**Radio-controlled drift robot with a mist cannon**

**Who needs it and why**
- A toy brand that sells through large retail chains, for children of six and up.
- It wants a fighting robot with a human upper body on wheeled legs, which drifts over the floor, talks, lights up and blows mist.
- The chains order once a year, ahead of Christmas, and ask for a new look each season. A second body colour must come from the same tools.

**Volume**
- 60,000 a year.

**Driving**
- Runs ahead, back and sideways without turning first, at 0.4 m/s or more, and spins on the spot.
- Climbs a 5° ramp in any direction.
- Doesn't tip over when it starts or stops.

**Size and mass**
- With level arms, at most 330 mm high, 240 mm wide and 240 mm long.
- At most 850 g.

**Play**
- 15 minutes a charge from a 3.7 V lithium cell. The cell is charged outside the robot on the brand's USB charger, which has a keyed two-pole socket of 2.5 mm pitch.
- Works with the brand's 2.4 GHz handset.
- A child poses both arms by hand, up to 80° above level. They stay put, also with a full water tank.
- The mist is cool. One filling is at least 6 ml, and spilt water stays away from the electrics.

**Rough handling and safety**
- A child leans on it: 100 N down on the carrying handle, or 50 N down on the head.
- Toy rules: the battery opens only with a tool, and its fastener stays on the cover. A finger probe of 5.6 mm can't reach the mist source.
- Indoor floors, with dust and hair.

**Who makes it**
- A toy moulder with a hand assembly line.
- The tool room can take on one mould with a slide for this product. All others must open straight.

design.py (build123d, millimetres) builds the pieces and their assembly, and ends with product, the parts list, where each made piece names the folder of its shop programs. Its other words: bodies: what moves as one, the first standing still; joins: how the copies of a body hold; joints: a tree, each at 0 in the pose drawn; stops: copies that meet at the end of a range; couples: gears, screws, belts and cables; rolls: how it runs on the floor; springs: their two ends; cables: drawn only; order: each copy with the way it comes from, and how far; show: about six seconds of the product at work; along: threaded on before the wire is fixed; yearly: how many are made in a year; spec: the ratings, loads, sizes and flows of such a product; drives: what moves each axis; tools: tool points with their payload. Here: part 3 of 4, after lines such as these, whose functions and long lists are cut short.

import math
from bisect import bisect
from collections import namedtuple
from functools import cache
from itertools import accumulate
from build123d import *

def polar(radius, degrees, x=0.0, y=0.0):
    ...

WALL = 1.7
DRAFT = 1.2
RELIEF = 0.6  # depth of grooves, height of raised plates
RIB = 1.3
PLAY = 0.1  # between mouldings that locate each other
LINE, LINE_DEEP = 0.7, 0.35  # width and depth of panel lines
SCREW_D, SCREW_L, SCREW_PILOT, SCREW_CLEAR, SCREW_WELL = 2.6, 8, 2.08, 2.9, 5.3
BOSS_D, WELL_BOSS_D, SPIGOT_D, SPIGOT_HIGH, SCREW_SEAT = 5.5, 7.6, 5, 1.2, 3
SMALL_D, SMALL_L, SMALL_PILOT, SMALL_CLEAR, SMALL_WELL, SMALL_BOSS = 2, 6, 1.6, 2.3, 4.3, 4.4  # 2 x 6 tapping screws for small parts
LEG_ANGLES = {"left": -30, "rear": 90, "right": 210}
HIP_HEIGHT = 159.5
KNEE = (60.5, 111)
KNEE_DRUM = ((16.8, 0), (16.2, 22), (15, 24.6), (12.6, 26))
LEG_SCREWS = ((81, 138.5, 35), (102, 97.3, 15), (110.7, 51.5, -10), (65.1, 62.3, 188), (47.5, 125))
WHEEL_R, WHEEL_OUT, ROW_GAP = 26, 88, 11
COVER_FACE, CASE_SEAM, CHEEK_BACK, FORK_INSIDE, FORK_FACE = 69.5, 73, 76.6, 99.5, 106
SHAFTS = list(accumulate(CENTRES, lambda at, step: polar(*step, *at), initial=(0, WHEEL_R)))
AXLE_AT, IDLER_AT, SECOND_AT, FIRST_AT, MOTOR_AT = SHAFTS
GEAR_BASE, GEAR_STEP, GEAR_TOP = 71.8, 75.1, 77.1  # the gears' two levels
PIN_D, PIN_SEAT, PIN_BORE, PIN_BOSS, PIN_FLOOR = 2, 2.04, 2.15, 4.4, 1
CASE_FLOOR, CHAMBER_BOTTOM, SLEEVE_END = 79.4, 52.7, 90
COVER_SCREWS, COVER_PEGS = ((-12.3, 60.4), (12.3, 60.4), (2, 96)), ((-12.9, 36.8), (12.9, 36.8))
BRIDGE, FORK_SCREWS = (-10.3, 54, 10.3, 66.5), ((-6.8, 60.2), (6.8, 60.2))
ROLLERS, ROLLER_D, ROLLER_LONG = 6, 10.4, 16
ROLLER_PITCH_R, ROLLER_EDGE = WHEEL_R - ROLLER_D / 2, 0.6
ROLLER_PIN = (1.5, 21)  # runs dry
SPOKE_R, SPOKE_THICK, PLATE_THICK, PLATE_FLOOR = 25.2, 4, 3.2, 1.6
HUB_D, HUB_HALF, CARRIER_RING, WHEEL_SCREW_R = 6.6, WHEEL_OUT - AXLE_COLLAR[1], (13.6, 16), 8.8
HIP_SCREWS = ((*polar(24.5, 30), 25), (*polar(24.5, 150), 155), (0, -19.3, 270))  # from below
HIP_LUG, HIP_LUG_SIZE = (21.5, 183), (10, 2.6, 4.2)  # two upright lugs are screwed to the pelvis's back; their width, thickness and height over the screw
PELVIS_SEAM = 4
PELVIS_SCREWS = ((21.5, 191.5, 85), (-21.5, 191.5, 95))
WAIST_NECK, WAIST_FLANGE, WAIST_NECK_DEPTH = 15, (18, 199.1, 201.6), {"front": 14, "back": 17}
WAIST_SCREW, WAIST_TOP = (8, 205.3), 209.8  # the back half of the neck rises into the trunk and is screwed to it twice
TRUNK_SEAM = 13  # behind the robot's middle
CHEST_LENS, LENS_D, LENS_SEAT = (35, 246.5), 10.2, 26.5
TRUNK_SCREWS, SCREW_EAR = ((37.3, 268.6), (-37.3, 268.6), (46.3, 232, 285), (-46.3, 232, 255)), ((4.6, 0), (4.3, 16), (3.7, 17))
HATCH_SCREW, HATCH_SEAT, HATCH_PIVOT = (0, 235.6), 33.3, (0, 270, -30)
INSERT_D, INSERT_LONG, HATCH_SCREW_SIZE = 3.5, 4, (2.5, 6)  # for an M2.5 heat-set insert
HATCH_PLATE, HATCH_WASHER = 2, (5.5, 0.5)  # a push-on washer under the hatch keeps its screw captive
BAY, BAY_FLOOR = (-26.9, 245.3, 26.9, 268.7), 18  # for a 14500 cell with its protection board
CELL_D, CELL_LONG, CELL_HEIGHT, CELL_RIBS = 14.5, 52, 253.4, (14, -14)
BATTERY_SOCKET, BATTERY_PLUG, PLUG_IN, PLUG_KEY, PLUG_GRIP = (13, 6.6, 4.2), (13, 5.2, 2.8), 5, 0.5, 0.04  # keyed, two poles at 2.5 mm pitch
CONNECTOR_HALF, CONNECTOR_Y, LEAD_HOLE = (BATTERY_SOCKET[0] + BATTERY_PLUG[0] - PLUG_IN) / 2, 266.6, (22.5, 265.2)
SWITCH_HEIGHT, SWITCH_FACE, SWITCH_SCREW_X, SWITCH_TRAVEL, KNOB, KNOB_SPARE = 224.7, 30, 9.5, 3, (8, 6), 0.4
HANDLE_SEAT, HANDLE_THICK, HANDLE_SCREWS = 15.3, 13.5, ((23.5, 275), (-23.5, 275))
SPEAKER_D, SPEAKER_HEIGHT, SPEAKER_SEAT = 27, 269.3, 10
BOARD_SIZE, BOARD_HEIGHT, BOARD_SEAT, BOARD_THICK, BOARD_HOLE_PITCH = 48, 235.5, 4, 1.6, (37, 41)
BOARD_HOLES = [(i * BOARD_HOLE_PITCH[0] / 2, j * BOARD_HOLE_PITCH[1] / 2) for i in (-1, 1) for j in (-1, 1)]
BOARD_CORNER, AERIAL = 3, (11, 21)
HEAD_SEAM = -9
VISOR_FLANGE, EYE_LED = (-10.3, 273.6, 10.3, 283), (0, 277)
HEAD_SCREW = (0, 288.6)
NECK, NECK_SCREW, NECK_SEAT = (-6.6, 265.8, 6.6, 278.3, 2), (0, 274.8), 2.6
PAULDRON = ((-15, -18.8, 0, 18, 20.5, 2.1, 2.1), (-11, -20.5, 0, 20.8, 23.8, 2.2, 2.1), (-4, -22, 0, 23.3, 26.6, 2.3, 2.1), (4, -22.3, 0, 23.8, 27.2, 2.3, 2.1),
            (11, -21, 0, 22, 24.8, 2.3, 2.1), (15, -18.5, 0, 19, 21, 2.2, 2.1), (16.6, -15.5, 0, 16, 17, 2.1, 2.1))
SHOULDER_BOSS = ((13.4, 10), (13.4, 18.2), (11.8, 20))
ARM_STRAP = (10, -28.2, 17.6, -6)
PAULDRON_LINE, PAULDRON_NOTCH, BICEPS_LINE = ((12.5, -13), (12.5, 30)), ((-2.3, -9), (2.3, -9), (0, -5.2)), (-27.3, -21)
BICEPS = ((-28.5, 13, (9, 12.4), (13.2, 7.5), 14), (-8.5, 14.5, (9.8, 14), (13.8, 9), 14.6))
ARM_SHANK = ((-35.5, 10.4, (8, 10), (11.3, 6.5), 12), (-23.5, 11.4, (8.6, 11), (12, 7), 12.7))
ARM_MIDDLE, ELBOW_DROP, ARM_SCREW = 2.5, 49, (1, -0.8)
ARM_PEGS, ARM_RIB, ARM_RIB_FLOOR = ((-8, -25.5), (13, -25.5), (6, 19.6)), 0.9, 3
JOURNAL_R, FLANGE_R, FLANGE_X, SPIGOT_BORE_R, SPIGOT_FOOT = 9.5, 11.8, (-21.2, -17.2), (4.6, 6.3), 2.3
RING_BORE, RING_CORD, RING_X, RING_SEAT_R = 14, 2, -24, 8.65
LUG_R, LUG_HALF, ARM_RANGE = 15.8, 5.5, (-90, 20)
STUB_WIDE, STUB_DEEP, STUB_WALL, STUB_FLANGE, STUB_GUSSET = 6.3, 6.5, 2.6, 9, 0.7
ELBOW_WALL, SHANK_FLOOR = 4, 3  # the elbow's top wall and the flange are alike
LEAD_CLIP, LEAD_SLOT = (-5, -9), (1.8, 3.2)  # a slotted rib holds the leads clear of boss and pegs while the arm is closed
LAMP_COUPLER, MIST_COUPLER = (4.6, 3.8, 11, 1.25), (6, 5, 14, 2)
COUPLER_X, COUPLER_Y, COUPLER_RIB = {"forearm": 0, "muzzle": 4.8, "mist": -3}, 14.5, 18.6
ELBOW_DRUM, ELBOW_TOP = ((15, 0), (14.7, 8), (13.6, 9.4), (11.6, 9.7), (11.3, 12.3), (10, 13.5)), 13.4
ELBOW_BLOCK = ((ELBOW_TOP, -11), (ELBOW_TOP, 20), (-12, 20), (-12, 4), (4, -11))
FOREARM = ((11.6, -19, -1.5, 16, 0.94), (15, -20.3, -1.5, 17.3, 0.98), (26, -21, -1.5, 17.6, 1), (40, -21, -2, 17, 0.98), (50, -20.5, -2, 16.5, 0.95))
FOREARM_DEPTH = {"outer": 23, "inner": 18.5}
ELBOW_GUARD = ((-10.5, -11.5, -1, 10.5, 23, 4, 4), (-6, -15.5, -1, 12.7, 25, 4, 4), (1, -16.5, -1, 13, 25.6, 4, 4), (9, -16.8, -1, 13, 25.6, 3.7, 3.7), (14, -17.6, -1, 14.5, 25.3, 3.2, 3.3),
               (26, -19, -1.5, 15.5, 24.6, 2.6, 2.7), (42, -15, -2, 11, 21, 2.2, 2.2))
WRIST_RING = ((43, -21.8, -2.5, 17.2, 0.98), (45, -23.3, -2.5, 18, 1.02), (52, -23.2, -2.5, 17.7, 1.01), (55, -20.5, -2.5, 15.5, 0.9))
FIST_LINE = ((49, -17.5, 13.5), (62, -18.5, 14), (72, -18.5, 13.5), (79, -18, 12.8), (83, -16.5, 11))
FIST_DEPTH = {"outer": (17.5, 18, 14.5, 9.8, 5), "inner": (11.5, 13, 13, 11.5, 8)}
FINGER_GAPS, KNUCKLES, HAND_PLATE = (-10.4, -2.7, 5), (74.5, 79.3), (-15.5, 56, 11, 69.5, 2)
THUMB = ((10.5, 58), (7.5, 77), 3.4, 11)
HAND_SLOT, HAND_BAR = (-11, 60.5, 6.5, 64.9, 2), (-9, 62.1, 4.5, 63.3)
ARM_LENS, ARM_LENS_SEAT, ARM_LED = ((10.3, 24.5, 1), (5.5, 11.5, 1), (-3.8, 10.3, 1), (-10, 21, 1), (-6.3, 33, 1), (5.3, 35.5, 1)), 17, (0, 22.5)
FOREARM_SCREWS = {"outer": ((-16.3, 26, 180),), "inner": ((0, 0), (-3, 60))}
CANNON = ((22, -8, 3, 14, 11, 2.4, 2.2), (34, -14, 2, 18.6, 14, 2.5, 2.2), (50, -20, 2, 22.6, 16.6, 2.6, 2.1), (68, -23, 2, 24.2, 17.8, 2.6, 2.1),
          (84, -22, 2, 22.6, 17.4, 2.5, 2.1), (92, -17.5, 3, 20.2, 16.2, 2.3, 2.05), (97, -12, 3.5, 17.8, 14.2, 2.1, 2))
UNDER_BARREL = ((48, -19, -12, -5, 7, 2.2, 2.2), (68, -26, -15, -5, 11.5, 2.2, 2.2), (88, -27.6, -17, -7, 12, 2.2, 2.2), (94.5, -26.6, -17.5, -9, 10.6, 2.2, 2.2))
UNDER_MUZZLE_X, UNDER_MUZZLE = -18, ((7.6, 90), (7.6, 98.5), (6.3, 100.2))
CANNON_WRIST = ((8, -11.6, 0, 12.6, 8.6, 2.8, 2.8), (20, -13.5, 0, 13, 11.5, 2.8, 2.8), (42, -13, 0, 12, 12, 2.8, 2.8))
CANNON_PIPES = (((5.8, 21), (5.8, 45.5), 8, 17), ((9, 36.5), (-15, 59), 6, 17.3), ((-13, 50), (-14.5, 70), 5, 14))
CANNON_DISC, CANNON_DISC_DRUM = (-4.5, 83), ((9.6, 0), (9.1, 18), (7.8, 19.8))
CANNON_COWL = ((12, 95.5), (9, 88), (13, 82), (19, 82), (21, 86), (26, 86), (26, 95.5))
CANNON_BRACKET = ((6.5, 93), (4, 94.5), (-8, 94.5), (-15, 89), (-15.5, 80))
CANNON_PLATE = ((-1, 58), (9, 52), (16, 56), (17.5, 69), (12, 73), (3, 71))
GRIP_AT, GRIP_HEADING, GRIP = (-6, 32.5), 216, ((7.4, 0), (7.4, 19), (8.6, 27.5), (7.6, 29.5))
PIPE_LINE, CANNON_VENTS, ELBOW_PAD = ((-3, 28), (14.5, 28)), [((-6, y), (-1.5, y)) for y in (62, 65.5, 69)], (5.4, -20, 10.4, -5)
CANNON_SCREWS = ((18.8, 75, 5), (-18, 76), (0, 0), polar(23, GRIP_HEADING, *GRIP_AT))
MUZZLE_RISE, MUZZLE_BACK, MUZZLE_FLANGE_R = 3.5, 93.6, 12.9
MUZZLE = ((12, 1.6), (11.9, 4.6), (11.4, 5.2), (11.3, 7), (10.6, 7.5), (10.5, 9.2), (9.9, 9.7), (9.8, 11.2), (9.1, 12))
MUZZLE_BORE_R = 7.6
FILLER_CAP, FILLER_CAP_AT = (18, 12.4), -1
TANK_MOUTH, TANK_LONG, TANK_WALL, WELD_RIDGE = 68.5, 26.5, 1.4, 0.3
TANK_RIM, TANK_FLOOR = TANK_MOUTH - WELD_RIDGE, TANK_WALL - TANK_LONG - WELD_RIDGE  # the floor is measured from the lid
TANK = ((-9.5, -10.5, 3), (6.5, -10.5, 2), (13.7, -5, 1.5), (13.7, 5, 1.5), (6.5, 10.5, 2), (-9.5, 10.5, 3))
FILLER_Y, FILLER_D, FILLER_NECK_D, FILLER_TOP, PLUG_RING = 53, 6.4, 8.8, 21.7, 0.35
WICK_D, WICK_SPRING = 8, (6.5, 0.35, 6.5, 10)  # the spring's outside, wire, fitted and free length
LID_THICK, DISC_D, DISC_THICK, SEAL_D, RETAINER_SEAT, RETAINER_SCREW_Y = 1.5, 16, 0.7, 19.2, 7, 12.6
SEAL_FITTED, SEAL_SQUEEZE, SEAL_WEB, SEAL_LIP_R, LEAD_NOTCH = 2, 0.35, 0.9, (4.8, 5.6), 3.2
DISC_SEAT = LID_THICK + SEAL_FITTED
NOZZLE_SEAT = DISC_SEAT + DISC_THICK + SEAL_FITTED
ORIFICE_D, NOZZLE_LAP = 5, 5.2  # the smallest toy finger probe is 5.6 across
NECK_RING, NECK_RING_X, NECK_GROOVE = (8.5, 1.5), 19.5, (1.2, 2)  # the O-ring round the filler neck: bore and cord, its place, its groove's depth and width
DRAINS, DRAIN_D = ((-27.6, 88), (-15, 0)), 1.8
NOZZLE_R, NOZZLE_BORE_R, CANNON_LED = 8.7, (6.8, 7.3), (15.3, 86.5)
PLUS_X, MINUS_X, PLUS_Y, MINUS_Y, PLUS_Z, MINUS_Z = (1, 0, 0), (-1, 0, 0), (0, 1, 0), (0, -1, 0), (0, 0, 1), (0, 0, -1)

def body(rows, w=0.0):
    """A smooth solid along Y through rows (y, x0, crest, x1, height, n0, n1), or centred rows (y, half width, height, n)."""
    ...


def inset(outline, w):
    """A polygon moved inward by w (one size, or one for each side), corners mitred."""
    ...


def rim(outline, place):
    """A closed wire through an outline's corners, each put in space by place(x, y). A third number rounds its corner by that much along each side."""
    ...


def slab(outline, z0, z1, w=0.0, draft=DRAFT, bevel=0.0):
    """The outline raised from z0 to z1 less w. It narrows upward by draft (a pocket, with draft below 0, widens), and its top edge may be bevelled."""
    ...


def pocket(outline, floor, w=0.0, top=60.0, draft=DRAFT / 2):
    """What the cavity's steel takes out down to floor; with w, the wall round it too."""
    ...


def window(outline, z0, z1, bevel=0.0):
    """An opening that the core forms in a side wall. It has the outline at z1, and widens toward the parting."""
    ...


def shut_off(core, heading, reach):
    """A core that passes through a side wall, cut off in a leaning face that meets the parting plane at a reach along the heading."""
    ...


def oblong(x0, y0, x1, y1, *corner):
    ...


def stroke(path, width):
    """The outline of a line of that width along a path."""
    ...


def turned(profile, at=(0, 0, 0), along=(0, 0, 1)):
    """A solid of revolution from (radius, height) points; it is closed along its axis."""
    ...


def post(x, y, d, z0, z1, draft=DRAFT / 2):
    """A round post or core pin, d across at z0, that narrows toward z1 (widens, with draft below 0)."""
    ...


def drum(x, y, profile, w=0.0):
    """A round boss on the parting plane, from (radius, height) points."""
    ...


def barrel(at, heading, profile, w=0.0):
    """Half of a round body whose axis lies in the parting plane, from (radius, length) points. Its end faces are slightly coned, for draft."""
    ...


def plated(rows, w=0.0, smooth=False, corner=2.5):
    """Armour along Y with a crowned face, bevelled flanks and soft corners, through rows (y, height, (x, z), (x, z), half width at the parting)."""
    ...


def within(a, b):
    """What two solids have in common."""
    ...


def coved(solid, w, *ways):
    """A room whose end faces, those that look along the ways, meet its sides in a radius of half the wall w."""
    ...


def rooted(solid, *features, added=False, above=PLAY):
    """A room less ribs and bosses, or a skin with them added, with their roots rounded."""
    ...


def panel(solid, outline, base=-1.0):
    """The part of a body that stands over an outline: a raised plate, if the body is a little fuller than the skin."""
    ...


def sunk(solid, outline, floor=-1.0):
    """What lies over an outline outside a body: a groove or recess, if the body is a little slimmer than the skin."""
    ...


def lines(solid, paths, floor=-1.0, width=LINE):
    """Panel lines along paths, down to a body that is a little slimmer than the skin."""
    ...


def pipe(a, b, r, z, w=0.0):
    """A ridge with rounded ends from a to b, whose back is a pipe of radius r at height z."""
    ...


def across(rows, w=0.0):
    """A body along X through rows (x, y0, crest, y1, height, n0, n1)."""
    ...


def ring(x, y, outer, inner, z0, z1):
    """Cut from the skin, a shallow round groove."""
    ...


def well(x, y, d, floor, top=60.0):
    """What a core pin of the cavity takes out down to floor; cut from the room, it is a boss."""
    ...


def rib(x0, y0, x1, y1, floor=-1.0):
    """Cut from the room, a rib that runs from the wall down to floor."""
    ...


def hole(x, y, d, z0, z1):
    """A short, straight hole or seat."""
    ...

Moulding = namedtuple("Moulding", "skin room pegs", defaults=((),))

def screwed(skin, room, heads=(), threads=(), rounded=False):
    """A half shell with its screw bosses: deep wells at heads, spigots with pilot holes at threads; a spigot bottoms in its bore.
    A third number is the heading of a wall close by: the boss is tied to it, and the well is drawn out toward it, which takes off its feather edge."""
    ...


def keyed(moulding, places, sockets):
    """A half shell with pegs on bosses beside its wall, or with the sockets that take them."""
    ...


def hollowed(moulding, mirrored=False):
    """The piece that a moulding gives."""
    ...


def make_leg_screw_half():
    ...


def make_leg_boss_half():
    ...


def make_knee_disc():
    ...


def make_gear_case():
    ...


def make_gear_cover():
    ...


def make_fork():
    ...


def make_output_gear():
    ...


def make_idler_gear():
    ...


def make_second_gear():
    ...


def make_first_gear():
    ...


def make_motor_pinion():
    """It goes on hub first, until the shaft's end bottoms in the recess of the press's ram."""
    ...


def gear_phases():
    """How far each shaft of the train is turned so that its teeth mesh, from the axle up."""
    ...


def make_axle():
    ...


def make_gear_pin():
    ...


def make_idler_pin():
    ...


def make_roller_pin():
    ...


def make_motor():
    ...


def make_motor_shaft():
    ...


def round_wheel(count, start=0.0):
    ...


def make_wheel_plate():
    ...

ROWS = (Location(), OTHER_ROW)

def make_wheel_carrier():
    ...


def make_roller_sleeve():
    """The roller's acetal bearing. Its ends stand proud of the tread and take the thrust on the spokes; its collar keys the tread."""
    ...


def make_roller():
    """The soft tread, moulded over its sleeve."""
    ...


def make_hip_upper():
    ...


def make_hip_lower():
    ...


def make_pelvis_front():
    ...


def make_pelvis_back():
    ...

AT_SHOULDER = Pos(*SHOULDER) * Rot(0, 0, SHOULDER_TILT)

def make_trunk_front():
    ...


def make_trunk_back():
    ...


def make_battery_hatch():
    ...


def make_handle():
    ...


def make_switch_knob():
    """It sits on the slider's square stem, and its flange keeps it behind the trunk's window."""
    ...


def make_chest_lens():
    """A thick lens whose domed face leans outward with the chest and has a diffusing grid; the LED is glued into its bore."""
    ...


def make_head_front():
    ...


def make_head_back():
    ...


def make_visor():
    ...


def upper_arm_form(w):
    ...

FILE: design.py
@cache
def upper_arm_halves():
    groove, under, (x0, x1) = RING_BORE / 2, ELBOW_TOP - ELBOW_WALL - PLAY / 2 - ELBOW_DROP, FLANGE_X
    spigot = ((groove + 0.8, RING_X - 2.7), (groove + 0.8, RING_X - 1.4), (groove, RING_X - 1.35), (groove, RING_X + 1.35), (groove + 0.8, RING_X + 1.4), (groove + 0.8, x0 - 0.15),
              (FLANGE_R, x0), (FLANGE_R, x1 - 0.08), (JOURNAL_R, x1), (JOURNAL_R, -13))
    stub, (x, y), half = (ARM_MIDDLE - STUB_WIDE, ARM_MIDDLE + STUB_WIDE), ARM_SCREW, ARM_RIB / 2
    bore, foot, (clip_x, clip_y) = (stub[0] + STUB_WALL, stub[1] - STUB_WALL), ARM_SHANK[0][0], LEAD_CLIP
    with BuildPart() as skin:
        add(upper_arm_form(0))
        add(slab(oblong(*ARM_STRAP), 0, 10.5, bevel=1.5))
        add(lines(across(PAULDRON, LINE_DEEP), [PAULDRON_LINE]), mode=Mode.SUBTRACT)
        add(lines(Pos(ARM_MIDDLE, 0) * plated(BICEPS, LINE_DEEP), [[(ARM_MIDDLE, y) for y in BICEPS_LINE]], 10), mode=Mode.SUBTRACT)
        add(slab(oblong(SHOULDER_BOSS[-1][1] - 0.5, -0.5, 23, 0.5), -1, 7, draft=0).fuse(pocket(oblong(SHOULDER_BOSS[-1][1] - 0.5, -0.5, 23, 0.5), 7)), mode=Mode.SUBTRACT)
        add(barrel((0, 0), 0, spigot))
        add(slab(oblong(x0 + 0.1, FLANGE_R - 2.3, x1 - 0.15, LUG_R), 0, LUG_HALF))
        add(slab(oblong(stub[0], under - ELBOW_WALL - 0.1, stub[1], foot + 1), 0, STUB_DEEP, draft=DRAFT / 2))
        add(slab(oblong(stub[0] + 0.1, under - ELBOW_WALL, stub[1] - 0.1, under), 0, STUB_FLANGE, draft=DRAFT / 2))
        add(slab(oblong(stub[0] + 0.2, under - 2, stub[1] - 0.2, under + STUB_GUSSET), 0, STUB_DEEP + STUB_GUSSET, draft=DRAFT / 2, bevel=STUB_GUSSET + 0.1))
    with BuildPart() as room:
        add(upper_arm_form(WALL))
        # Crossed ribs brace the screw's boss; the wires pass under them
        add([rib(x - half, -31, x + half, 26, ARM_RIB_FLOOR), rib(-14, y - half, 20, y + half, SPIGOT_BORE_R[1] + 1)], mode=Mode.SUBTRACT)
        add(rib(PAULDRON[0][0] - 1, -21, PAULDRON[0][0] + SPIGOT_FOOT, 21), mode=Mode.SUBTRACT)
        add(shut_off(barrel((0, 0), 0, ((SPIGOT_BORE_R[0], RING_X - 4), (SPIGOT_BORE_R[0], x0 - 0.5), (SPIGOT_BORE_R[1], x0 + 1.5), (SPIGOT_BORE_R[1], -10))), 180, 3.5 - RING_X))
        # The stub's side walls run on up the shank as ribs, over a thick floor, and make a channel for the leads
        add([rib(-12, foot - 1, 17, foot + SHANK_FLOOR), rib(bore[0] - RIB - 0.1, foot, bore[0] - 0.1, foot + 9), rib(bore[1] + 0.1, foot, bore[1] + RIB + 0.1, foot + 9)], mode=Mode.SUBTRACT)
        add(slab(oblong(bore[0], under - ELBOW_WALL + 0.2, bore[1], foot + SHANK_FLOOR + 1), 0, STUB_DEEP - STUB_WALL))
        add(window(oblong(bore[0], under - ELBOW_WALL - 0.3, bore[1], under - ELBOW_WALL + 0.5), 0, STUB_DEEP - STUB_WALL))
        add(rib(-14, clip_y - half, x, clip_y + half, 0.2).cut(slab(oblong(clip_x - LEAD_SLOT[0] / 2, clip_y - 2, clip_x + LEAD_SLOT[0] / 2, clip_y + 2), 0, LEAD_SLOT[1])), mode=Mode.SUBTRACT)
    return skin.part, room.part


@cache
def upper_arm(side):
    skin, room = upper_arm_halves()
    if side == "front":
        skin = skin.cut(sunk(across(PAULDRON, LINE_DEEP), PAULDRON_NOTCH, 15))
    return keyed(screwed(skin, room, **{"heads" if side == "back" else "threads": [ARM_SCREW]}), ARM_PEGS, sockets=side == "back")


def make_left_arm_front():
    return hollowed(upper_arm("front"))


def make_left_arm_back():
    return hollowed(upper_arm("back"), mirrored=True)


def make_right_arm_front():
    return hollowed(upper_arm("front"), mirrored=True)


def make_right_arm_back():
    return hollowed(upper_arm("back"))


# ---------------------------------------------------------------- Left forearm
def elbow(w):
    return within(drum(0, 0, ELBOW_DRUM, w), slab(oblong(-30, -30, ELBOW_TOP - 0.2, 30), -1, 30, w, DRAFT / 2)).fuse(slab(ELBOW_BLOCK, 0, 8.7, w, DRAFT / 2, 1))


def elbow_top():
    """The thick wall that the stub's flanges pull on, without its square socket."""
    return rib(ELBOW_TOP - ELBOW_WALL, -12, ELBOW_TOP + 1, 13)


def elbow_socket():
    x, y, deep, flare = ELBOW_TOP - ELBOW_WALL, STUB_DEEP + PLAY, STUB_WIDE + PLAY / 2, STUB_GUSSET + 0.5
    side = [(x - 0.4, y + flare), (x - 0.4 + flare, y), (ELBOW_TOP - 0.3, y)]
    mouth = window(oblong(ELBOW_TOP - 0.5, -y, ELBOW_TOP + PLAY, y), 0, deep)
    return slab([*((a, -b) for a, b in side), *reversed(side)], 0, deep, draft=DRAFT / 2).fuse(mouth)


def coupler_seat(x0, x1, *seats):
    """A cross rib with a notch for each (place, coupler)."""
    notches = [slab(oblong(x - size[0] / 2, COUPLER_RIB - 1, x + size[0] / 2, COUPLER_RIB + 3), 0, size[1] / 2, -PLAY / 2, 0) for x, size in seats]
    return rib(x0, COUPLER_RIB, x1, COUPLER_RIB + RIB, 0.2).cut(*notches)


def sleeve(rows, side, w):
    return body(tuple((*r[:4], r[4] * FOREARM_DEPTH[side], 2.1, 2.1) for r in rows), w)


def fist(side, w):
    return body(tuple((y, x0, (x0 + x1) / 2, x1, depth, 3.6, 3.6) for (y, x0, x1), depth in zip(FIST_LINE, FIST_DEPTH[side])), w)


def forearm_form(side, w):
    with BuildPart() as form:
        add(sleeve(FOREARM, side, w))
        add(elbow(w))
        add(sleeve(WRIST_RING, side, w))
        add(fist(side, w))
        if side == "outer":
            add(body(ELBOW_GUARD, w))
        else:
            add(slab(oblong(-6, 7, 6, 16), 0, 12, w))
    return form.part


@cache
def forearm(side):
    other, tip = "inner" if side == "outer" else "outer", FIST_LINE[-1][0]
    with BuildPart() as skin:
        add(forearm_form(side, 0))
        add([sunk(fist(side, 0.7), oblong(x - 0.5, HAND_PLATE[3] + 1, x + 0.5, tip + 2)) for x in FINGER_GAPS], mode=Mode.SUBTRACT)
        add([sunk(fist(side, 0.4), oblong(-16, y - 0.4, 11, y + 0.4), 3) for y in KNUCKLES], mode=Mode.SUBTRACT)
        if side == "outer":
            add(panel(fist(side, -1.4), oblong(*HAND_PLATE), 8))
            add(sunk(fist(side, RELIEF - 1.4), oblong(*HAND_SLOT), 8).cut(slab(oblong(*HAND_BAR), 15, 25, draft=DRAFT / 2)), mode=Mode.SUBTRACT)
        else:
            add(pipe(*THUMB))
    with BuildPart() as room:
        add(forearm_form(side, WALL))
        add(elbow_top(), mode=Mode.SUBTRACT)
        add(elbow_socket())
        if side == "outer":
            add(pocket(ARM_LENS, ARM_LENS_SEAT + 1.6, 1.6), mode=Mode.SUBTRACT)
            add(within(skin.part, slab(inset(ARM_LENS, -0.2), ARM_LENS_SEAT, 30, draft=DRAFT / 2)))
            add(slab(inset(ARM_LENS, -1.35), ARM_LENS_SEAT - 3, ARM_LENS_SEAT, draft=0))
        else:
            add(coupler_seat(-4.5, 4.5, (COUPLER_X["forearm"], LAMP_COUPLER)), mode=Mode.SUBTRACT)
    return screwed(skin.part, room.part, heads=FOREARM_SCREWS[side], threads=FOREARM_SCREWS[other])


def make_forearm_outer():
    return hollowed(forearm("outer"))


def make_forearm_inner():
    return hollowed(forearm("inner"), mirrored=True)


@cache
def arm_lens():
    """A cap with a diffusing grid, a flange, and a socket for its LED."""
    down, face = Pos(0, 0, 1.4 - ARM_LENS_SEAT), body(ELBOW_GUARD, -0.1)
    grid = [slab(oblong(-12, y - 0.3, 12, y + 0.3), 18, 30, draft=0) for y in range(13, 35, 3)] + [slab(oblong(x - 0.3, 8, x + 0.3, 38), 18, 30, draft=0) for x in range(-7, 10, 3)]
    with BuildPart() as skin:
        add(panel(face, ARM_LENS, ARM_LENS_SEAT - 0.5))
        add(grid[0].fuse(*grid[1:]).cut(body(ELBOW_GUARD, 0.2)), mode=Mode.SUBTRACT)
        add(slab(ARM_LENS, ARM_LENS_SEAT - 1.4, ARM_LENS_SEAT - 1.2, -1.2))
    hollow = within(body(ELBOW_GUARD, WALL), slab([(x, y, 1) for x, y, _ in inset(ARM_LENS, 1.5)], ARM_LENS_SEAT - 1.4, 30))
    room = rooted(coved(hollow, 1.5, PLUS_Z), well(*ARM_LED, 5.6, ARM_LENS_SEAT))
    return Moulding(down * skin.part, down * room.fuse(turned([(1.55, ARM_LENS_SEAT - 1), (1.55, ARM_LENS_SEAT + 2.8), (1.3, ARM_LENS_SEAT + 5.5)], (*ARM_LED, 0))))


def make_forearm_lens():
    return hollowed(arm_lens())


# ---------------------------------------------------------------- Cannon
AT_TANK = Plane((MUZZLE_RISE, TANK_RIM, 0), x_dir=(1, 0, 0), z_dir=(0, -1, 0)).location
AT_LID = Plane((MUZZLE_RISE, TANK_MOUTH, 0), x_dir=(1, 0, 0), z_dir=(0, 1, 0)).location


def cannon_form(w):
    with BuildPart() as form:
        add(body(CANNON, w))
        add(body(CANNON_WRIST, w))
        add(elbow(w))
        add(body(UNDER_BARREL, w))
        add(barrel((UNDER_MUZZLE_X, 0), 90, UNDER_MUZZLE, w))
        for run in CANNON_PIPES:
            add(pipe(*run, w))
        add(drum(*CANNON_DISC, CANNON_DISC_DRUM, w))
        add(barrel(GRIP_AT, GRIP_HEADING, GRIP, w))
    return form.part


@cache
def cannon_halves():
    def bore(x, r, y0, y1):
        return barrel((x, 0), 90, ((r, y0), (r, y1)))

    tail, (led_x, led_y) = TANK_RIM - TANK_LONG, CANNON_LED
    neck_r, ring_r, groove = FILLER_NECK_D / 2 + 0.2, FILLER_NECK_D / 2 + NECK_GROOVE[0], [NECK_RING_X + way * NECK_GROOVE[1] / 2 for way in (-1, 1)]
    with BuildPart() as skin:
        add(cannon_form(0))
        add([panel(body(CANNON, -RELIEF), CANNON_PLATE, 5), panel(body(CANNON, -0.8), CANNON_COWL), panel(body(CANNON, -1), stroke(CANNON_BRACKET, 2.6), 5)])
        add(ring(*CANNON_DISC, 12, 9.6, CANNON_DISC_DRUM[-1][1] - RELIEF, 22), mode=Mode.SUBTRACT)
        add(within(drum(0, 0, ELBOW_DRUM, -0.8), slab(oblong(*ELBOW_PAD), 0, 3.5)))
        add([*lines(pipe(*CANNON_PIPES[0], LINE_DEEP), [PIPE_LINE], 14), *lines(body(CANNON, 0.5), CANNON_VENTS, 10, 1.2)], mode=Mode.SUBTRACT)
        add(pocket(oblong(FILLER_TOP, FILLER_Y - 12, 30, FILLER_Y + 8.6), -1), mode=Mode.SUBTRACT)
    with BuildPart() as room:
        add(cannon_form(WALL))
        add(elbow_top(), mode=Mode.SUBTRACT)
        add(elbow_socket())
        add(rib(FILLER_TOP - WALL, FILLER_Y - 12, 30, FILLER_Y + 10.3), mode=Mode.SUBTRACT)
        # A collar under the deck squeezes the O-ring on the filler neck by 20%, and two drains lie on the seam underneath
        add(rib(groove[0] - 0.9, FILLER_Y - ring_r - RIB, FILLER_TOP, FILLER_Y + ring_r + RIB), mode=Mode.SUBTRACT)
        add(shut_off(barrel((0, FILLER_Y), 0, ((neck_r, 17), (neck_r, groove[0] - 0.02), (ring_r, groove[0]), (ring_r, groove[1]), (neck_r, groove[1] + 0.02), (neck_r, 25))), 0, 24))
        add([barrel((x, y), 0, ((DRAIN_D / 2, -1), (DRAIN_D / 2, 3))) for x, y in DRAINS])
        add(coupler_seat(-8, 9, (COUPLER_X["muzzle"], LAMP_COUPLER), (COUPLER_X["mist"], MIST_COUPLER)), mode=Mode.SUBTRACT)
        # Ribs cradle the tank and stop it behind; others trap the muzzle's flange and the LED
        cradles = [rib(-8.5, y, 9, y + RIB, 3).cut(AT_TANK * slab(inset(TANK, -PLAY), 0, TANK_LONG + 1, draft=DRAFT / 2)) for y in (tail + 4, TANK_RIM - 5)]
        add([*cradles, rib(-2, tail - RIB - 0.3, 9, tail - 0.3, 6)], mode=Mode.SUBTRACT)
        add(rib(-9, MUZZLE_BACK - RIB - 0.2, 11, MUZZLE_BACK - 0.2).cut(bore(MUZZLE_RISE, NOZZLE_R + 2 * PLAY, 85, 99)), mode=Mode.SUBTRACT)
        add(rib(led_x - 2.7, led_y + 1.1, 25, led_y + 2.6).cut(bore(led_x, 1.55, 80, 95)), mode=Mode.SUBTRACT)
        add(rib(led_x - 2.7, led_y - 1.5, 25, led_y - 0.1, 0.4), mode=Mode.SUBTRACT)
        add(shut_off(barrel((MUZZLE_RISE, 0), 90, ((MUZZLE_FLANGE_R + PLAY, MUZZLE_BACK), (MUZZLE_FLANGE_R + PLAY, MUZZLE_BACK + 1.6), (MUZZLE[0][0] + PLAY, MUZZLE_BACK + 1.65), (MUZZLE[0][0] + PLAY, 100))), 90, 99))
    return skin.part, room.part


@cache
def cannon(side):
    return screwed(*cannon_halves(), **{"heads" if side == "inner" else "threads": CANNON_SCREWS})


def make_cannon_inner():
    return hollowed(cannon("inner"))


def make_cannon_outer():
    return hollowed(cannon("outer"), mirrored=True)


@cache
def muzzle():
    """It is cemented over the nozzle's end, and its bore carries the nozzle's flare on, so that drops run out at the mouth."""
    skin = turned([(MUZZLE_FLANGE_R, 0), (MUZZLE_FLANGE_R, 1.5), (MUZZLE[0][0], 1.5), *MUZZLE[1:]])
    bore = turned([(NOZZLE_BORE_R[1], NOZZLE_LAP - 1), (MUZZLE_BORE_R, MUZZLE[-1][1])])
    return Moulding(skin.cut(bore), turned([(NOZZLE_R + 0.5, 0), (NOZZLE_R + 0.1, 0.4), (NOZZLE_R + 0.04, NOZZLE_LAP)]))


def make_muzzle():
    return hollowed(muzzle())


def filler(d, x0, x1):
    return turned([(d / 2, x0), (d / 2, x1)], (0, 0, TANK_RIM - FILLER_Y), (1, 0, 0))


def filler_pin():
    """The side core that forms the tank's filler hole."""
    return filler(FILLER_D, TANK[2][0] - 3, 60)


@cache
def tank():
    """Its filler neck reaches through the cannon's deck, where an O-ring keeps spilt water out of the arm."""
    back, neck = TANK_LONG - TANK_WALL, filler(FILLER_NECK_D, TANK[2][0] - TANK_WALL, FILLER_TOP - MUZZLE_RISE - PLAY)
    socket, slot = well(0, 0, WICK_D + 2.8, back - 10).cut(post(0, 0, WICK_D + 0.5, back - 11, back + 1)), slab(oblong(-7.5, -1, 0, 1), 0, back)
    skin = rooted(coved(slab(TANK, 0, TANK_LONG, draft=DRAFT / 2), 3 * TANK_WALL, PLUS_Z), neck, added=True)
    return Moulding(skin, rooted(coved(slab(TANK, 0, TANK_LONG, TANK_WALL, DRAFT / 2), TANK_WALL, PLUS_Z), socket).fuse(slot))


def make_tank():
    with BuildPart() as piece:
        add(hollowed(tank()))
        add(filler_pin(), mode=Mode.SUBTRACT)
    return piece.part


def make_tank_lid():
    """Welded on the tank by the ridge under its rim; it guides the wick and seats the piezo disc's two seals."""
    outer, inner = (Solid.make_loft([rim(inset(TANK, TANK_WALL / 2 + side * half), lambda x, y: (x, y, z)) for z, half in ((-WELD_RIDGE, 0.1), (0, 0.35))], ruled=True) for side in (-1, 1))
    with BuildPart() as lid:
        add(slab(TANK, 0, LID_THICK, draft=0))
        add(post(0, 0, SEAL_D + 3, 0, RETAINER_SEAT))
        add([post(0, side * RETAINER_SCREW_Y, SMALL_BOSS, 0, RETAINER_SEAT) for side in (1, -1)])
        add(outer.cut(inner))
        add(slab(inset(TANK, TANK_WALL + PLAY), -1.8, 0, draft=0).cut(slab(inset(TANK, TANK_WALL + 1.3), -2, 0, draft=0)))
        add(well(0, 0, SEAL_D, LID_THICK), mode=Mode.SUBTRACT)
        add([post(0, side * RETAINER_SCREW_Y, SMALL_PILOT, RETAINER_SEAT, 0.95) for side in (1, -1)], mode=Mode.SUBTRACT)
        add(pocket(oblong(-13, -LEAD_NOTCH / 2, -8, LEAD_NOTCH / 2), LID_THICK), mode=Mode.SUBTRACT)
        Hole(WICK_D / 2 + 0.3)
    return lid.part


def make_disc_seal():
    """One on each face of the disc, which floats between their narrow lips: squeezed 15%, they press with about 8 N.
    The lips keep water and mist inside them; the solder joints lie in the dry room outside, and the leads leave by the notch over the key."""
    (inner, outer), rim_r, middle = SEAL_LIP_R, SEAL_D / 2 - PLAY, SEAL_FITTED + DISC_THICK / 2
    with BuildPart() as seal:
        with BuildSketch(Plane.XZ):
            Polygon((inner, 0), (rim_r, 0), (rim_r, middle), (DISC_D / 2 + PLAY, middle), (DISC_D / 2 + PLAY, SEAL_WEB), (outer + 0.3, SEAL_WEB),
                    (outer, SEAL_FITTED + SEAL_SQUEEZE), (inner, SEAL_FITTED + SEAL_SQUEEZE), align=None)
        revolve(axis=Axis.Z)
        add(slab(oblong(-rim_r - 1, -LEAD_NOTCH / 2, 1 - DISC_D / 2, LEAD_NOTCH / 2), SEAL_WEB, middle, draft=0), mode=Mode.SUBTRACT)
        add(slab(oblong(-rim_r - 1.3, PLAY - LEAD_NOTCH / 2, -DISC_D / 2, LEAD_NOTCH / 2 - PLAY), 0, SEAL_WEB, draft=0))
    return seal.part


def make_nozzle():
    """Screwed down on the lid's collar, it closes the seals. Its floor guards the disc from fingers, and its tube leads the mist into the muzzle."""
    back, end = NOZZLE_SEAT - RETAINER_SEAT, MUZZLE_BACK + NOZZLE_LAP - TANK_MOUTH - RETAINER_SEAT
    with BuildPart() as nozzle:
        add(turned([(SEAL_D / 2 - 0.15, back), (SEAL_D / 2 - 0.15, 0), (SEAL_D / 2 + 1.4, 0), (SEAL_D / 2 + 1.4, 1.5), (NOZZLE_R + 0.2, 1.5), (NOZZLE_R, end)]))
        add(slab(oblong(-2.3, -RETAINER_SCREW_Y - 2.3, 2.3, RETAINER_SCREW_Y + 2.3, 2.2), 0, 1.5, draft=0))
        add(turned([(ORIFICE_D / 2, back), (ORIFICE_D / 2, back + 1), (NOZZLE_BORE_R[0], back + 2), (NOZZLE_BORE_R[1], end)]), mode=Mode.SUBTRACT)
        with Locations((0, RETAINER_SCREW_Y), (0, -RETAINER_SCREW_Y)):
            Hole(SMALL_CLEAR / 2)
    return nozzle.part


def make_filler_plug():
    """A hollow stopper with two sealing rings, a pinhole vent and an oval cap, whose tail overhangs the deck for a fingernail."""
    shank, reach = FILLER_D / 2 + 0.02, 5.6
    rings = [point for z in (-4.4, -1.8) for point in ((shank, z - 1), (FILLER_D / 2 + PLUG_RING, z - 0.2), (FILLER_D / 2 + PLUG_RING, z + 0.2), (shank, z + 1))]
    with BuildPart() as plug:
        add(turned([(shank - 0.2, -reach), *rings, (shank, 0)]))
        with BuildSketch(), Locations((0, FILLER_CAP_AT)):
            SlotOverall(*FILLER_CAP, rotation=90)
        extrude(amount=1.6)
        chamfer(plug.edges().group_by(Axis.Z)[-1], 0.6)
        add(turned([(1.8, -reach), (1.7, 0), (0.5, 0), (0.5, 2)]), mode=Mode.SUBTRACT)
    return plug.part


def make_wick_spring():
    """A coil of four free turns that presses the wick on the disc with 0.5 N; drawn as its envelope"""
    outer, wire, fitted, _ = WICK_SPRING
    with BuildPart() as spring:
        Cylinder(outer / 2, fitted, align=(Align.CENTER, Align.CENTER, Align.MIN))
        Hole(outer / 2 - wire)
    return spring.part


# ---------------------------------------------------------------- Bought parts and the bare board
def make_tapping_screw(d, length):
    head = 0.95 * d
    return turned([(0.1 * d, -length), (d / 2, 0.8 * d - length), (d / 2, 0), (head, 0), (head, 0.48 * d), (0.64 * d, 0.83 * d)])


def make_machine_screw(d, length):
    return turned([(0.38 * d, -length), (d / 2, 0.12 * d - length), (d / 2, 0), (d, 0), (d, 0.38 * d), (0.58 * d, 0.84 * d)])


def make_insert():
    with BuildPart() as insert:
        Cylinder(INSERT_D / 2, INSERT_LONG, align=(Align.CENTER, Align.CENTER, Align.MAX))
        Hole(HATCH_SCREW_SIZE[0] / 2)
    return insert.part


def make_led(d):
    long = 8.6 if d == 5 else 5.16
    with BuildPart() as led:
        add(turned([(d / 2 + 0.4, 0), (d / 2 + 0.4, 1), (d / 2, 1), (d / 2, long - d / 2), (0.35 * d, long - 0.15 * d), (0.15, long)]))
        Box(3, 0.5, 4, align=(Align.CENTER, Align.CENTER, Align.MAX))
    return led.part


def o_ring(bore, cord):
    with BuildPart() as piece:
        Torus((bore + cord) / 2, cord / 2)
    return piece.part


def make_friction_ring():
    """Squeezed 17% in its seat, it holds about 0.3 N m; the filled cannon arm asks 0.04."""
    return o_ring(RING_BORE, RING_CORD)


def make_neck_ring():
    return o_ring(*NECK_RING)


def make_coupler(size):
    """Receptacle and plug as one mated pair"""
    wide, thick, long, _ = size
    with BuildPart() as coupler:
        Box(wide, thick, 0.65 * long, align=(Align.CENTER, Align.CENTER, Align.MIN))
        Box(wide - 0.6, thick - 0.8, long, align=(Align.CENTER, Align.CENTER, Align.MIN))
    return coupler.part


def make_speaker():
    return turned([(7, -5), (7, -3), (SPEAKER_D / 2 - 1.5, -1.8), (SPEAKER_D / 2, -1.8), (SPEAKER_D / 2, 0)])


def make_switch():
    with BuildPart() as switch:
        Box(15, 7, 6, align=(Align.CENTER, Align.CENTER, Align.MAX))
        Box(2 * SWITCH_SCREW_X + 4, 7, 0.5, align=(Align.CENTER, Align.CENTER, Align.MAX))
        with Locations((SWITCH_SCREW_X, 0), (-SWITCH_SCREW_X, 0)):
            Hole(SMALL_CLEAR / 2)
        with Locations((0, 0, -3)):
            Box(6 + SWITCH_TRAVEL, 4.1, 3, mode=Mode.SUBTRACT)
        Box(3.1 + SWITCH_TRAVEL, 3.1, 6, mode=Mode.SUBTRACT)
    return switch.part


def make_switch_slider():
    with BuildPart() as slider:
        with Locations((0, 0, -3)):
            Box(5.9, 4, 2.9)
        with Locations((0, 0, 1.5)):
            Box(3, 3, 7)
    return slider.part


def plug_body(more):
    """The plug along x, with its key."""
    (long, wide, thick), x0 = BATTERY_PLUG, CONNECTOR_HALF - BATTERY_PLUG[0]
    with BuildPart() as plug:
        with Locations((x0, 0, 0)):
            Box(long, wide + more, thick + more, align=(Align.MIN, Align.CENTER, Align.CENTER))
        with Locations((x0, 0, thick / 2)):
            Box(long, 2 * PLUG_KEY + more, PLUG_KEY + more, align=(Align.MIN, Align.CENTER, Align.CENTER))
    return plug.part


def make_battery_socket():
    with BuildPart() as socket:
        with Locations((-CONNECTOR_HALF, 0, 0)):
            Box(*BATTERY_SOCKET, align=(Align.MIN, Align.CENTER, Align.CENTER))
        add(plug_body(0), mode=Mode.SUBTRACT)
    return socket.part


def make_battery_plug():
    return plug_body(PLUG_GRIP)

def make_hatch_washer():
    """Its bore is drawn as the screw's thread spreads it"""
    with BuildPart() as washer:
        Cylinder(HATCH_WASHER[0] / 2, HATCH_WASHER[1], align=(Align.CENTER, Align.CENTER, Align.MIN))
        Hole(HATCH_SCREW_SIZE[0] / 2 - 0.04)
    return washer.part


def make_cell():
    return hole(0, 0, CELL_D, -CELL_LONG / 2, CELL_LONG / 2)


def make_wick():
    return hole(0, 0, WICK_D, 0, DISC_SEAT - TANK_FLOOR - WICK_SPRING[2])


def make_piezo_disc():
    return hole(0, 0, DISC_D, 0, DISC_THICK)


def make_main_board():
    with BuildPart() as board:
        with BuildSketch():
            RectangleRounded(BOARD_SIZE, BOARD_SIZE, BOARD_CORNER)
            with Locations(*BOARD_HOLES):
                Circle(1.1, mode=Mode.SUBTRACT)
        extrude(amount=BOARD_THICK)
    return board.part


# ---------------------------------------------------------------- Where things stand
UPRIGHT, OVER, AROUND = Rot(90, 0, 0), Rot(180, 0, 0), Rot(0, 180, 0)
LEGS = [Rot(0, 0, angle) * UPRIGHT for angle in LEG_ANGLES.values()]
DRIVES = [Rot(0, 0, angle) * Plane((0, 0, 0), x_dir=(0, 1, 0), z_dir=(1, 0, 0)).location for angle in LEG_ANGLES.values()]
WHEELS = [drive * Pos(*AXLE_AT, WHEEL_OUT) * Rot(0, 0, turn) for drive, turn in zip(DRIVES, (0, 0, 180 / ROLLERS))]
ROLLER_PLACES = [wheel * row * turn * Pos(ROLLER_PITCH_R, 0, ROW_GAP / 2) * UPRIGHT for wheel in WHEELS for row in ROWS for turn in round_wheel(ROLLERS)]
HIPS = Pos(0, 0, HIP_HEIGHT)
PELVIS, TRUNK, HEAD = (Pos(0, seam, 0) * UPRIGHT for seam in (PELVIS_SEAM, TRUNK_SEAM, HEAD_SEAM))
LEFT_ARM, RIGHT_ARM = TRUNK * AT_SHOULDER, TRUNK * AROUND * AT_SHOULDER
LEFT_ELBOW, RIGHT_ELBOW = (arm * Plane((ARM_MIDDLE, -ELBOW_DROP, 0), x_dir=(0, 1, 0), z_dir=(side, 0, 0)).location for arm, side in ((LEFT_ARM, 1), (RIGHT_ARM, -1)))
LID = RIGHT_ELBOW * AT_LID
BOARD = TRUNK * Pos(0, BOARD_HEIGHT, -BOARD_SEAT)
CHEST_LENSES = [TRUNK * Pos(side * CHEST_LENS[0], CHEST_LENS[1], LENS_SEAT) * Rot(0, 0, turn) for side, turn in ((1, 8), (-1, 172))]


def behind(x, y, z, frame=TRUNK):
    """A place in a half that lies on the far side of its seam; +z points out of that half."""
    return frame * Pos(x, y, -z) * AROUND


def gear_places(shaft):
    return [drive * Pos(*SHAFTS[shaft], GEAR_BASE) * Rot(0, 0, gear_phases()[shaft]) for drive in DRIVES]


LED_PLACES = {"eyes": HEAD * Pos(*EYE_LED, -1), "forearm": LEFT_ELBOW * Pos(*ARM_LED, ARM_LENS_SEAT - 1), "muzzle": RIGHT_ELBOW * Pos(*CANNON_LED) * Rot(-90, 0, 0)}
CHEST_LEDS = [lens * Pos(0, 0, -2.4) for lens in CHEST_LENSES]
COUPLERS = {name: (LEFT_ELBOW if name == "forearm" else RIGHT_ELBOW) * Pos(x, COUPLER_Y) * Rot(-90, 0, 0) for name, x in COUPLER_X.items()}
BATTERY_JOINT = behind(0, CONNECTOR_Y, BAY_FLOOR + BATTERY_SOCKET[2] / 2) * Rot(0, 0, 180)
SHELL_SCREWS = {
    **{f"{name} leg": [leg * Pos(x, y, SCREW_SEAT) for x, y, *_ in LEG_SCREWS] for name, leg in zip(LEG_ANGLES, LEGS)},
    **{f"{name} fork": [drive * Pos(x, y, FORK_INSIDE + SCREW_SEAT) for x, y in FORK_SCREWS] for name, drive in zip(LEG_ANGLES, DRIVES)},
    "hips": [behind(x, y, SCREW_SEAT, HIPS) for x, y, *_ in HIP_SCREWS],
    "pelvis": [behind(x, y, SCREW_SEAT, PELVIS) for x, y, *_ in PELVIS_SCREWS],
    "hip lugs": [PELVIS * Pos(side * HIP_LUG[0], HIP_LUG[1], HIP_LUG_SIZE[1] - 0.1) for side in (1, -1)],
    "waist": [PELVIS * Pos(side * WAIST_SCREW[0], WAIST_SCREW[1], WALL - WAIST_NECK_DEPTH["back"]) for side in (1, -1)],
    "trunk": [behind(x, y, SCREW_SEAT) for x, y, *_ in TRUNK_SCREWS],
    "neck": [TRUNK * Pos(*NECK_SCREW, NECK_SEAT) * OVER],
    "head": [behind(*HEAD_SCREW, SCREW_SEAT, HEAD)],
    "left arm": [behind(*ARM_SCREW, SCREW_SEAT, LEFT_ARM)],
    "forearm outer": [LEFT_ELBOW * Pos(x, y, SCREW_SEAT) for x, y, *_ in FOREARM_SCREWS["outer"]],
    "forearm inner": [behind(x, y, SCREW_SEAT, LEFT_ELBOW) for x, y, *_ in FOREARM_SCREWS["inner"]],
    "right arm": [RIGHT_ARM * Pos(*ARM_SCREW, SCREW_SEAT)],
    "cannon": [RIGHT_ELBOW * Pos(x, y, SCREW_SEAT) for x, y, *_ in CANNON_SCREWS],
}
SMALL_SCREWS = {
    **{f"{name} wheel {k}": [wheel * row * Pos(*polar(WHEEL_SCREW_R, 120 * n), ROW_GAP / 2 + PLATE_FLOOR) for n in range(3)] for name, wheel in zip(LEG_ANGLES, WHEELS) for k, row in enumerate(ROWS)},
    **{f"{name} cover": [drive * Pos(x, y, CASE_SEAM - 1.6) * OVER for x, y in COVER_SCREWS] for name, drive in zip(LEG_ANGLES, DRIVES)},
    "handle": [behind(x, y, HANDLE_SEAT - WALL) * OVER for x, y in HANDLE_SCREWS],
    "board": [BOARD * Pos(x, y, BOARD_THICK) for x, y in BOARD_HOLES],
    "nozzle": [LID * Pos(0, side * RETAINER_SCREW_Y, RETAINER_SEAT + 1.5) for side in (1, -1)],
}

if __name__ == "__main__":
    leg_screw_half, leg_boss_half, knee, case, cover, cheek = make_leg_screw_half(), make_leg_boss_half(), make_knee_disc(), make_gear_case(), make_gear_cover(), make_fork()
    motor, motor_shaft, axle, gear_pin, idler_pin = make_motor(), make_motor_shaft(), make_axle(), make_gear_pin(), make_idler_pin()
    output, idler, second, first, pinion = make_output_gear(), make_idler_gear(), make_second_gear(), make_first_gear(), make_motor_pinion()
    carrier, wheel_plate, roller, roller_sleeve, roller_pin = make_wheel_carrier(), make_wheel_plate(), make_roller(), make_roller_sleeve(), make_roller_pin()
    chest_lens, small_led, large_led, friction_ring = make_chest_lens(), make_led(3), make_led(5), make_friction_ring()
    disc_seal, lamp_coupler = make_disc_seal(), make_coupler(LAMP_COUPLER)
    shell_screw, small_screw, short_screw = make_tapping_screw(SCREW_D, SCREW_L), make_tapping_screw(SMALL_D, SMALL_L), make_tapping_screw(SMALL_D, SMALL_L - 1)
    pin_foot = COVER_FACE + PIN_FLOOR + PLAY
    assembly = Compound(children=[
        TRUNK * make_trunk_back(),  # Trunk back-1
        TRUNK * make_trunk_front(),  # Trunk front-1
        TRUNK * make_battery_hatch(),  # Battery hatch-1
        TRUNK * Pos(0, 0, -HANDLE_SEAT) * make_handle(),  # Handle-1
        *[place * chest_lens for place in CHEST_LENSES],  # Chest lens
        HEAD * make_head_front(),  # Head front-1
        HEAD * make_head_back(),  # Head back-1
        HEAD * make_visor(),  # Visor-1
        PELVIS * make_pelvis_front(),  # Pelvis front-1
        PELVIS * make_pelvis_back(),  # Pelvis back-1
        HIPS * make_hip_upper(),  # Hip upper-1
        HIPS * make_hip_lower(),  # Hip lower-1
        *[leg * leg_screw_half for leg in LEGS],  # Leg screw half
        *[leg * leg_boss_half for leg in LEGS],  # Leg boss half
        *[leg * Pos(*KNEE) * side * Pos(0, 0, KNEE_DRUM[-1][1]) * knee for leg in LEGS for side in (Location(), AROUND)],  # Knee disc
        *[drive * Pos(0, 0, CASE_SEAM) * case for drive in DRIVES],  # Gear case
        *[drive * Pos(0, 0, CASE_SEAM) * cover for drive in DRIVES],  # Gear cover
        *[drive * Pos(0, 0, FORK_INSIDE) * cheek for drive in DRIVES],  # Fork
        *[drive * Pos(*MOTOR_AT, CASE_FLOOR) * motor for drive in DRIVES],  # Motor
        *[drive * Pos(*MOTOR_AT, CASE_FLOOR) * motor_shaft for drive in DRIVES],  # Motor shaft
        *[place * pinion for place in gear_places(4)],  # Motor pinion
        *[place * first for place in gear_places(3)],  # First gear
        *[place * second for place in gear_places(2)],  # Second gear
        *[place * idler for place in gear_places(1)],  # Idler gear
        *[place * output for place in gear_places(0)],  # Output gear
        *[drive * Pos(*at, pin_foot) * gear_pin for drive in DRIVES for at in (SECOND_AT, FIRST_AT)],  # Gear pin
        *[drive * Pos(*IDLER_AT, pin_foot) * idler_pin for drive in DRIVES],  # Idler pin
        *[drive * Pos(*AXLE_AT, COVER_FACE) * axle for drive in DRIVES],  # Axle
        *[wheel * carrier for wheel in WHEELS],  # Wheel carrier
        *[wheel * row * Pos(0, 0, ROW_GAP / 2) * wheel_plate for wheel in WHEELS for row in ROWS],  # Wheel plate
        *[place * roller for place in ROLLER_PLACES],  # Roller
        *[place * roller_sleeve for place in ROLLER_PLACES],  # Roller sleeve
        *[place * Pos(0, 0, -ROLLER_PIN[1] / 2) * roller_pin for place in ROLLER_PLACES],  # Roller pin
        LEFT_ARM * make_left_arm_front(),  # Left arm front-1
        LEFT_ARM * make_left_arm_back(),  # Left arm back-1
        RIGHT_ARM * make_right_arm_front(),  # Right arm front-1
        RIGHT_ARM * make_right_arm_back(),  # Right arm back-1
        *[arm * Pos(RING_X, 0, 0) * Rot(0, 90, 0) * friction_ring for arm in (LEFT_ARM, RIGHT_ARM)],  # Friction ring
        LEFT_ELBOW * make_forearm_outer(),  # Forearm outer-1
        LEFT_ELBOW * make_forearm_inner(),  # Forearm inner-1
        LEFT_ELBOW * Pos(0, 0, ARM_LENS_SEAT - 1.4) * make_forearm_lens(),  # Forearm lens-1
        RIGHT_ELBOW * make_cannon_inner(),  # Cannon inner-1
        RIGHT_ELBOW * make_cannon_outer(),  # Cannon outer-1
        LID * Pos(0, 0, MUZZLE_BACK - TANK_MOUTH) * make_muzzle(),  # Muzzle-1
        RIGHT_ELBOW * AT_TANK * make_tank(),  # Tank-1
        LID * make_tank_lid(),  # Tank lid-1
        LID * Pos(0, 0, TANK_FLOOR) * make_wick_spring(),  # Wick spring-1
        LID * Pos(0, 0, TANK_FLOOR + WICK_SPRING[2]) * make_wick(),  # Wick-1
        *[LID * place * disc_seal for place in (Pos(0, 0, LID_THICK), Pos(0, 0, NOZZLE_SEAT) * OVER)],  # Disc seal
        LID * Pos(0, 0, DISC_SEAT) * make_piezo_disc(),  # Piezo disc-1
        LID * Pos(0, 0, RETAINER_SEAT) * make_nozzle(),  # Nozzle-1
        RIGHT_ELBOW * Pos(FILLER_TOP, FILLER_Y, 0) * Rot(0, 90, 0) * make_filler_plug(),  # Filler plug-1
        RIGHT_ELBOW * Pos(NECK_RING_X, FILLER_Y, 0) * Rot(0, 90, 0) * make_neck_ring(),  # Neck ring-1
        *[COUPLERS[name] * lamp_coupler for name in ("forearm", "muzzle")],  # Lamp coupler
        COUPLERS["mist"] * make_coupler(MIST_COUPLER),  # Mist coupler-1
        BOARD * make_main_board(),  # Main board-1
        behind(0, SPEAKER_HEIGHT, SPEAKER_SEAT) * make_speaker(),  # Speaker-1
        behind(0, SWITCH_HEIGHT, SWITCH_FACE) * make_switch(),  # Power switch-1
        behind(SWITCH_TRAVEL / 2, SWITCH_HEIGHT, SWITCH_FACE) * make_switch_slider(),  # Switch slider-1
        behind(SWITCH_TRAVEL / 2, SWITCH_HEIGHT, SWITCH_FACE + PLAY) * make_switch_knob(),  # Switch knob-1
        behind(0, CELL_HEIGHT, BAY_FLOOR + 0.5 + CELL_D / 2) * Rot(0, 90, 0) * make_cell(),  # Battery-1
        BATTERY_JOINT * make_battery_socket(),  # Battery socket-1
        BATTERY_JOINT * make_battery_plug(),  # Battery plug-1
        behind(*HATCH_SCREW, HATCH_SEAT) * make_insert(),  # Hatch insert-1
        behind(*HATCH_SCREW, HATCH_SEAT + HATCH_PLATE) * make_machine_screw(*HATCH_SCREW_SIZE),  # Hatch screw-1
        behind(*HATCH_SCREW, HATCH_SEAT) * make_hatch_washer(),  # Hatch washer-1
        *[place * small_led for place in LED_PLACES.values()],  # Small LED
        *[place * large_led for place in CHEST_LEDS],  # Chest LED
        *[place * shell_screw for places in SHELL_SCREWS.values() for place in places],  # Shell screw
        *[place * small_screw for places in SMALL_SCREWS.values() for place in places],  # Small screw
        *[behind(side * SWITCH_SCREW_X, SWITCH_HEIGHT, SWITCH_FACE - 0.5) * OVER * short_screw for side in (1, -1)],  # Switch screw
    ])


# ---------------------------------------------------------------- The product
def spot(frame, *point):
    return [round(v, 2) for v in (frame * Pos(*point)).position]


def way(frame, *direction):
    return [round(b - a, 4) for a, b in zip(frame.position, (frame * Pos(*direction)).position)]


def copies(name, first, count=1):
    return [f"{name}-{first + k}" for k in range(count)]


def put(names, frame=Location(), direction=(0, 0, 1), travel=60):
    return {"put": names if isinstance(names, list) else [names], "from": way(frame, *direction), "travel": travel}


def group(name, first, *steps):
    return {"group": name, "steps": [{"put": first if isinstance(first, list) else [first]}, *steps]}


def screw_names(name, groups):
    firsts = accumulate((len(places) for places in groups.values()), initial=1)
    return {key: copies(name, first, len(places)) for (key, places), first in zip(groups.items(), firsts)}


SCREWS = {**screw_names("Shell screw", SHELL_SCREWS), **screw_names("Small screw", SMALL_SCREWS)}
BACK, RIGHTWARD, LEFTWARD = (0, 0, -1), (-1, 0, 0), (1, 0, 0)


def driven(key):
    """The step that drives one group of screws."""
    return put(SCREWS[key], {**SHELL_SCREWS, **SMALL_SCREWS}[key][0], travel=45)


def made(name, material, finish, **more):
    return {name: {"folder": name.lower().replace(" ", "_"), "material": material, "finish": finish, **more}}


RED, BLACK, WHITE, BLUE = "#e01b24 plastic", "black plastic", "white plastic", "translucent #2f7fd0 plastic"
RED_SHELLS = ("Trunk back", "Trunk front", "Battery hatch", "Handle", "Head front", "Head back", "Pelvis front", "Pelvis back", "Hip upper", "Hip lower", "Leg screw half", "Leg boss half",
              "Knee disc", "Left arm front", "Left arm back", "Right arm front", "Right arm back", "Forearm outer", "Forearm inner", "Cannon inner", "Cannon outer", "Nozzle", "Switch knob")
MADE = [*(made(name, "ABS", RED) for name in RED_SHELLS),
        *(made(name, "acetal (POM)", BLACK) for name in ("Gear case", "Gear cover", "Fork")),  # the axle turns in their greased bores
        *(made(name, "ABS", BLACK) for name in ("Wheel carrier", "Wheel plate")),
        *(made(name, "ABS", WHITE) for name in ("Tank", "Tank lid")),
        *(made(name, "PC", BLUE) for name in ("Visor", "Chest lens", "Forearm lens", "Muzzle")),
        *(made(name, "acetal (POM)", WHITE) for name in ("Motor pinion", "Second gear", "Output gear")),
        *(made(name, "PA6", WHITE) for name in ("First gear", "Idler gear")),
        *(made(name, "cold-heading steel C10C", "nickel") for name in ("Gear pin", "Idler pin")),
        *(made(name, "bolt steel 23MnB4", "nickel") for name in ("Axle", "Roller pin")),  # hardened, as they carry the robot in bending
        made("Roller", "TPE", "black rubber"), made("Roller sleeve", "acetal (POM)", BLACK), made("Disc seal", "silicone", "white rubber"), made("Filler plug", "silicone", "black rubber"),
        made("Wick spring", "stainless steel 304", "stainless steel"), made("Main board", "FR4", "green")]
MOTOR_NAME = "brushed DC motor 130, 3.7 V 11500 rpm, 0.9 A stall, with knurled shaft and 100 nF suppressor"  # its terminals and knurl aren't drawn
SWITCH_NAME = "panel slide switch 23 x 7 mm, fixing centres 19 mm, 2 positions, 6 V 3 A"  # its solder lugs aren't drawn
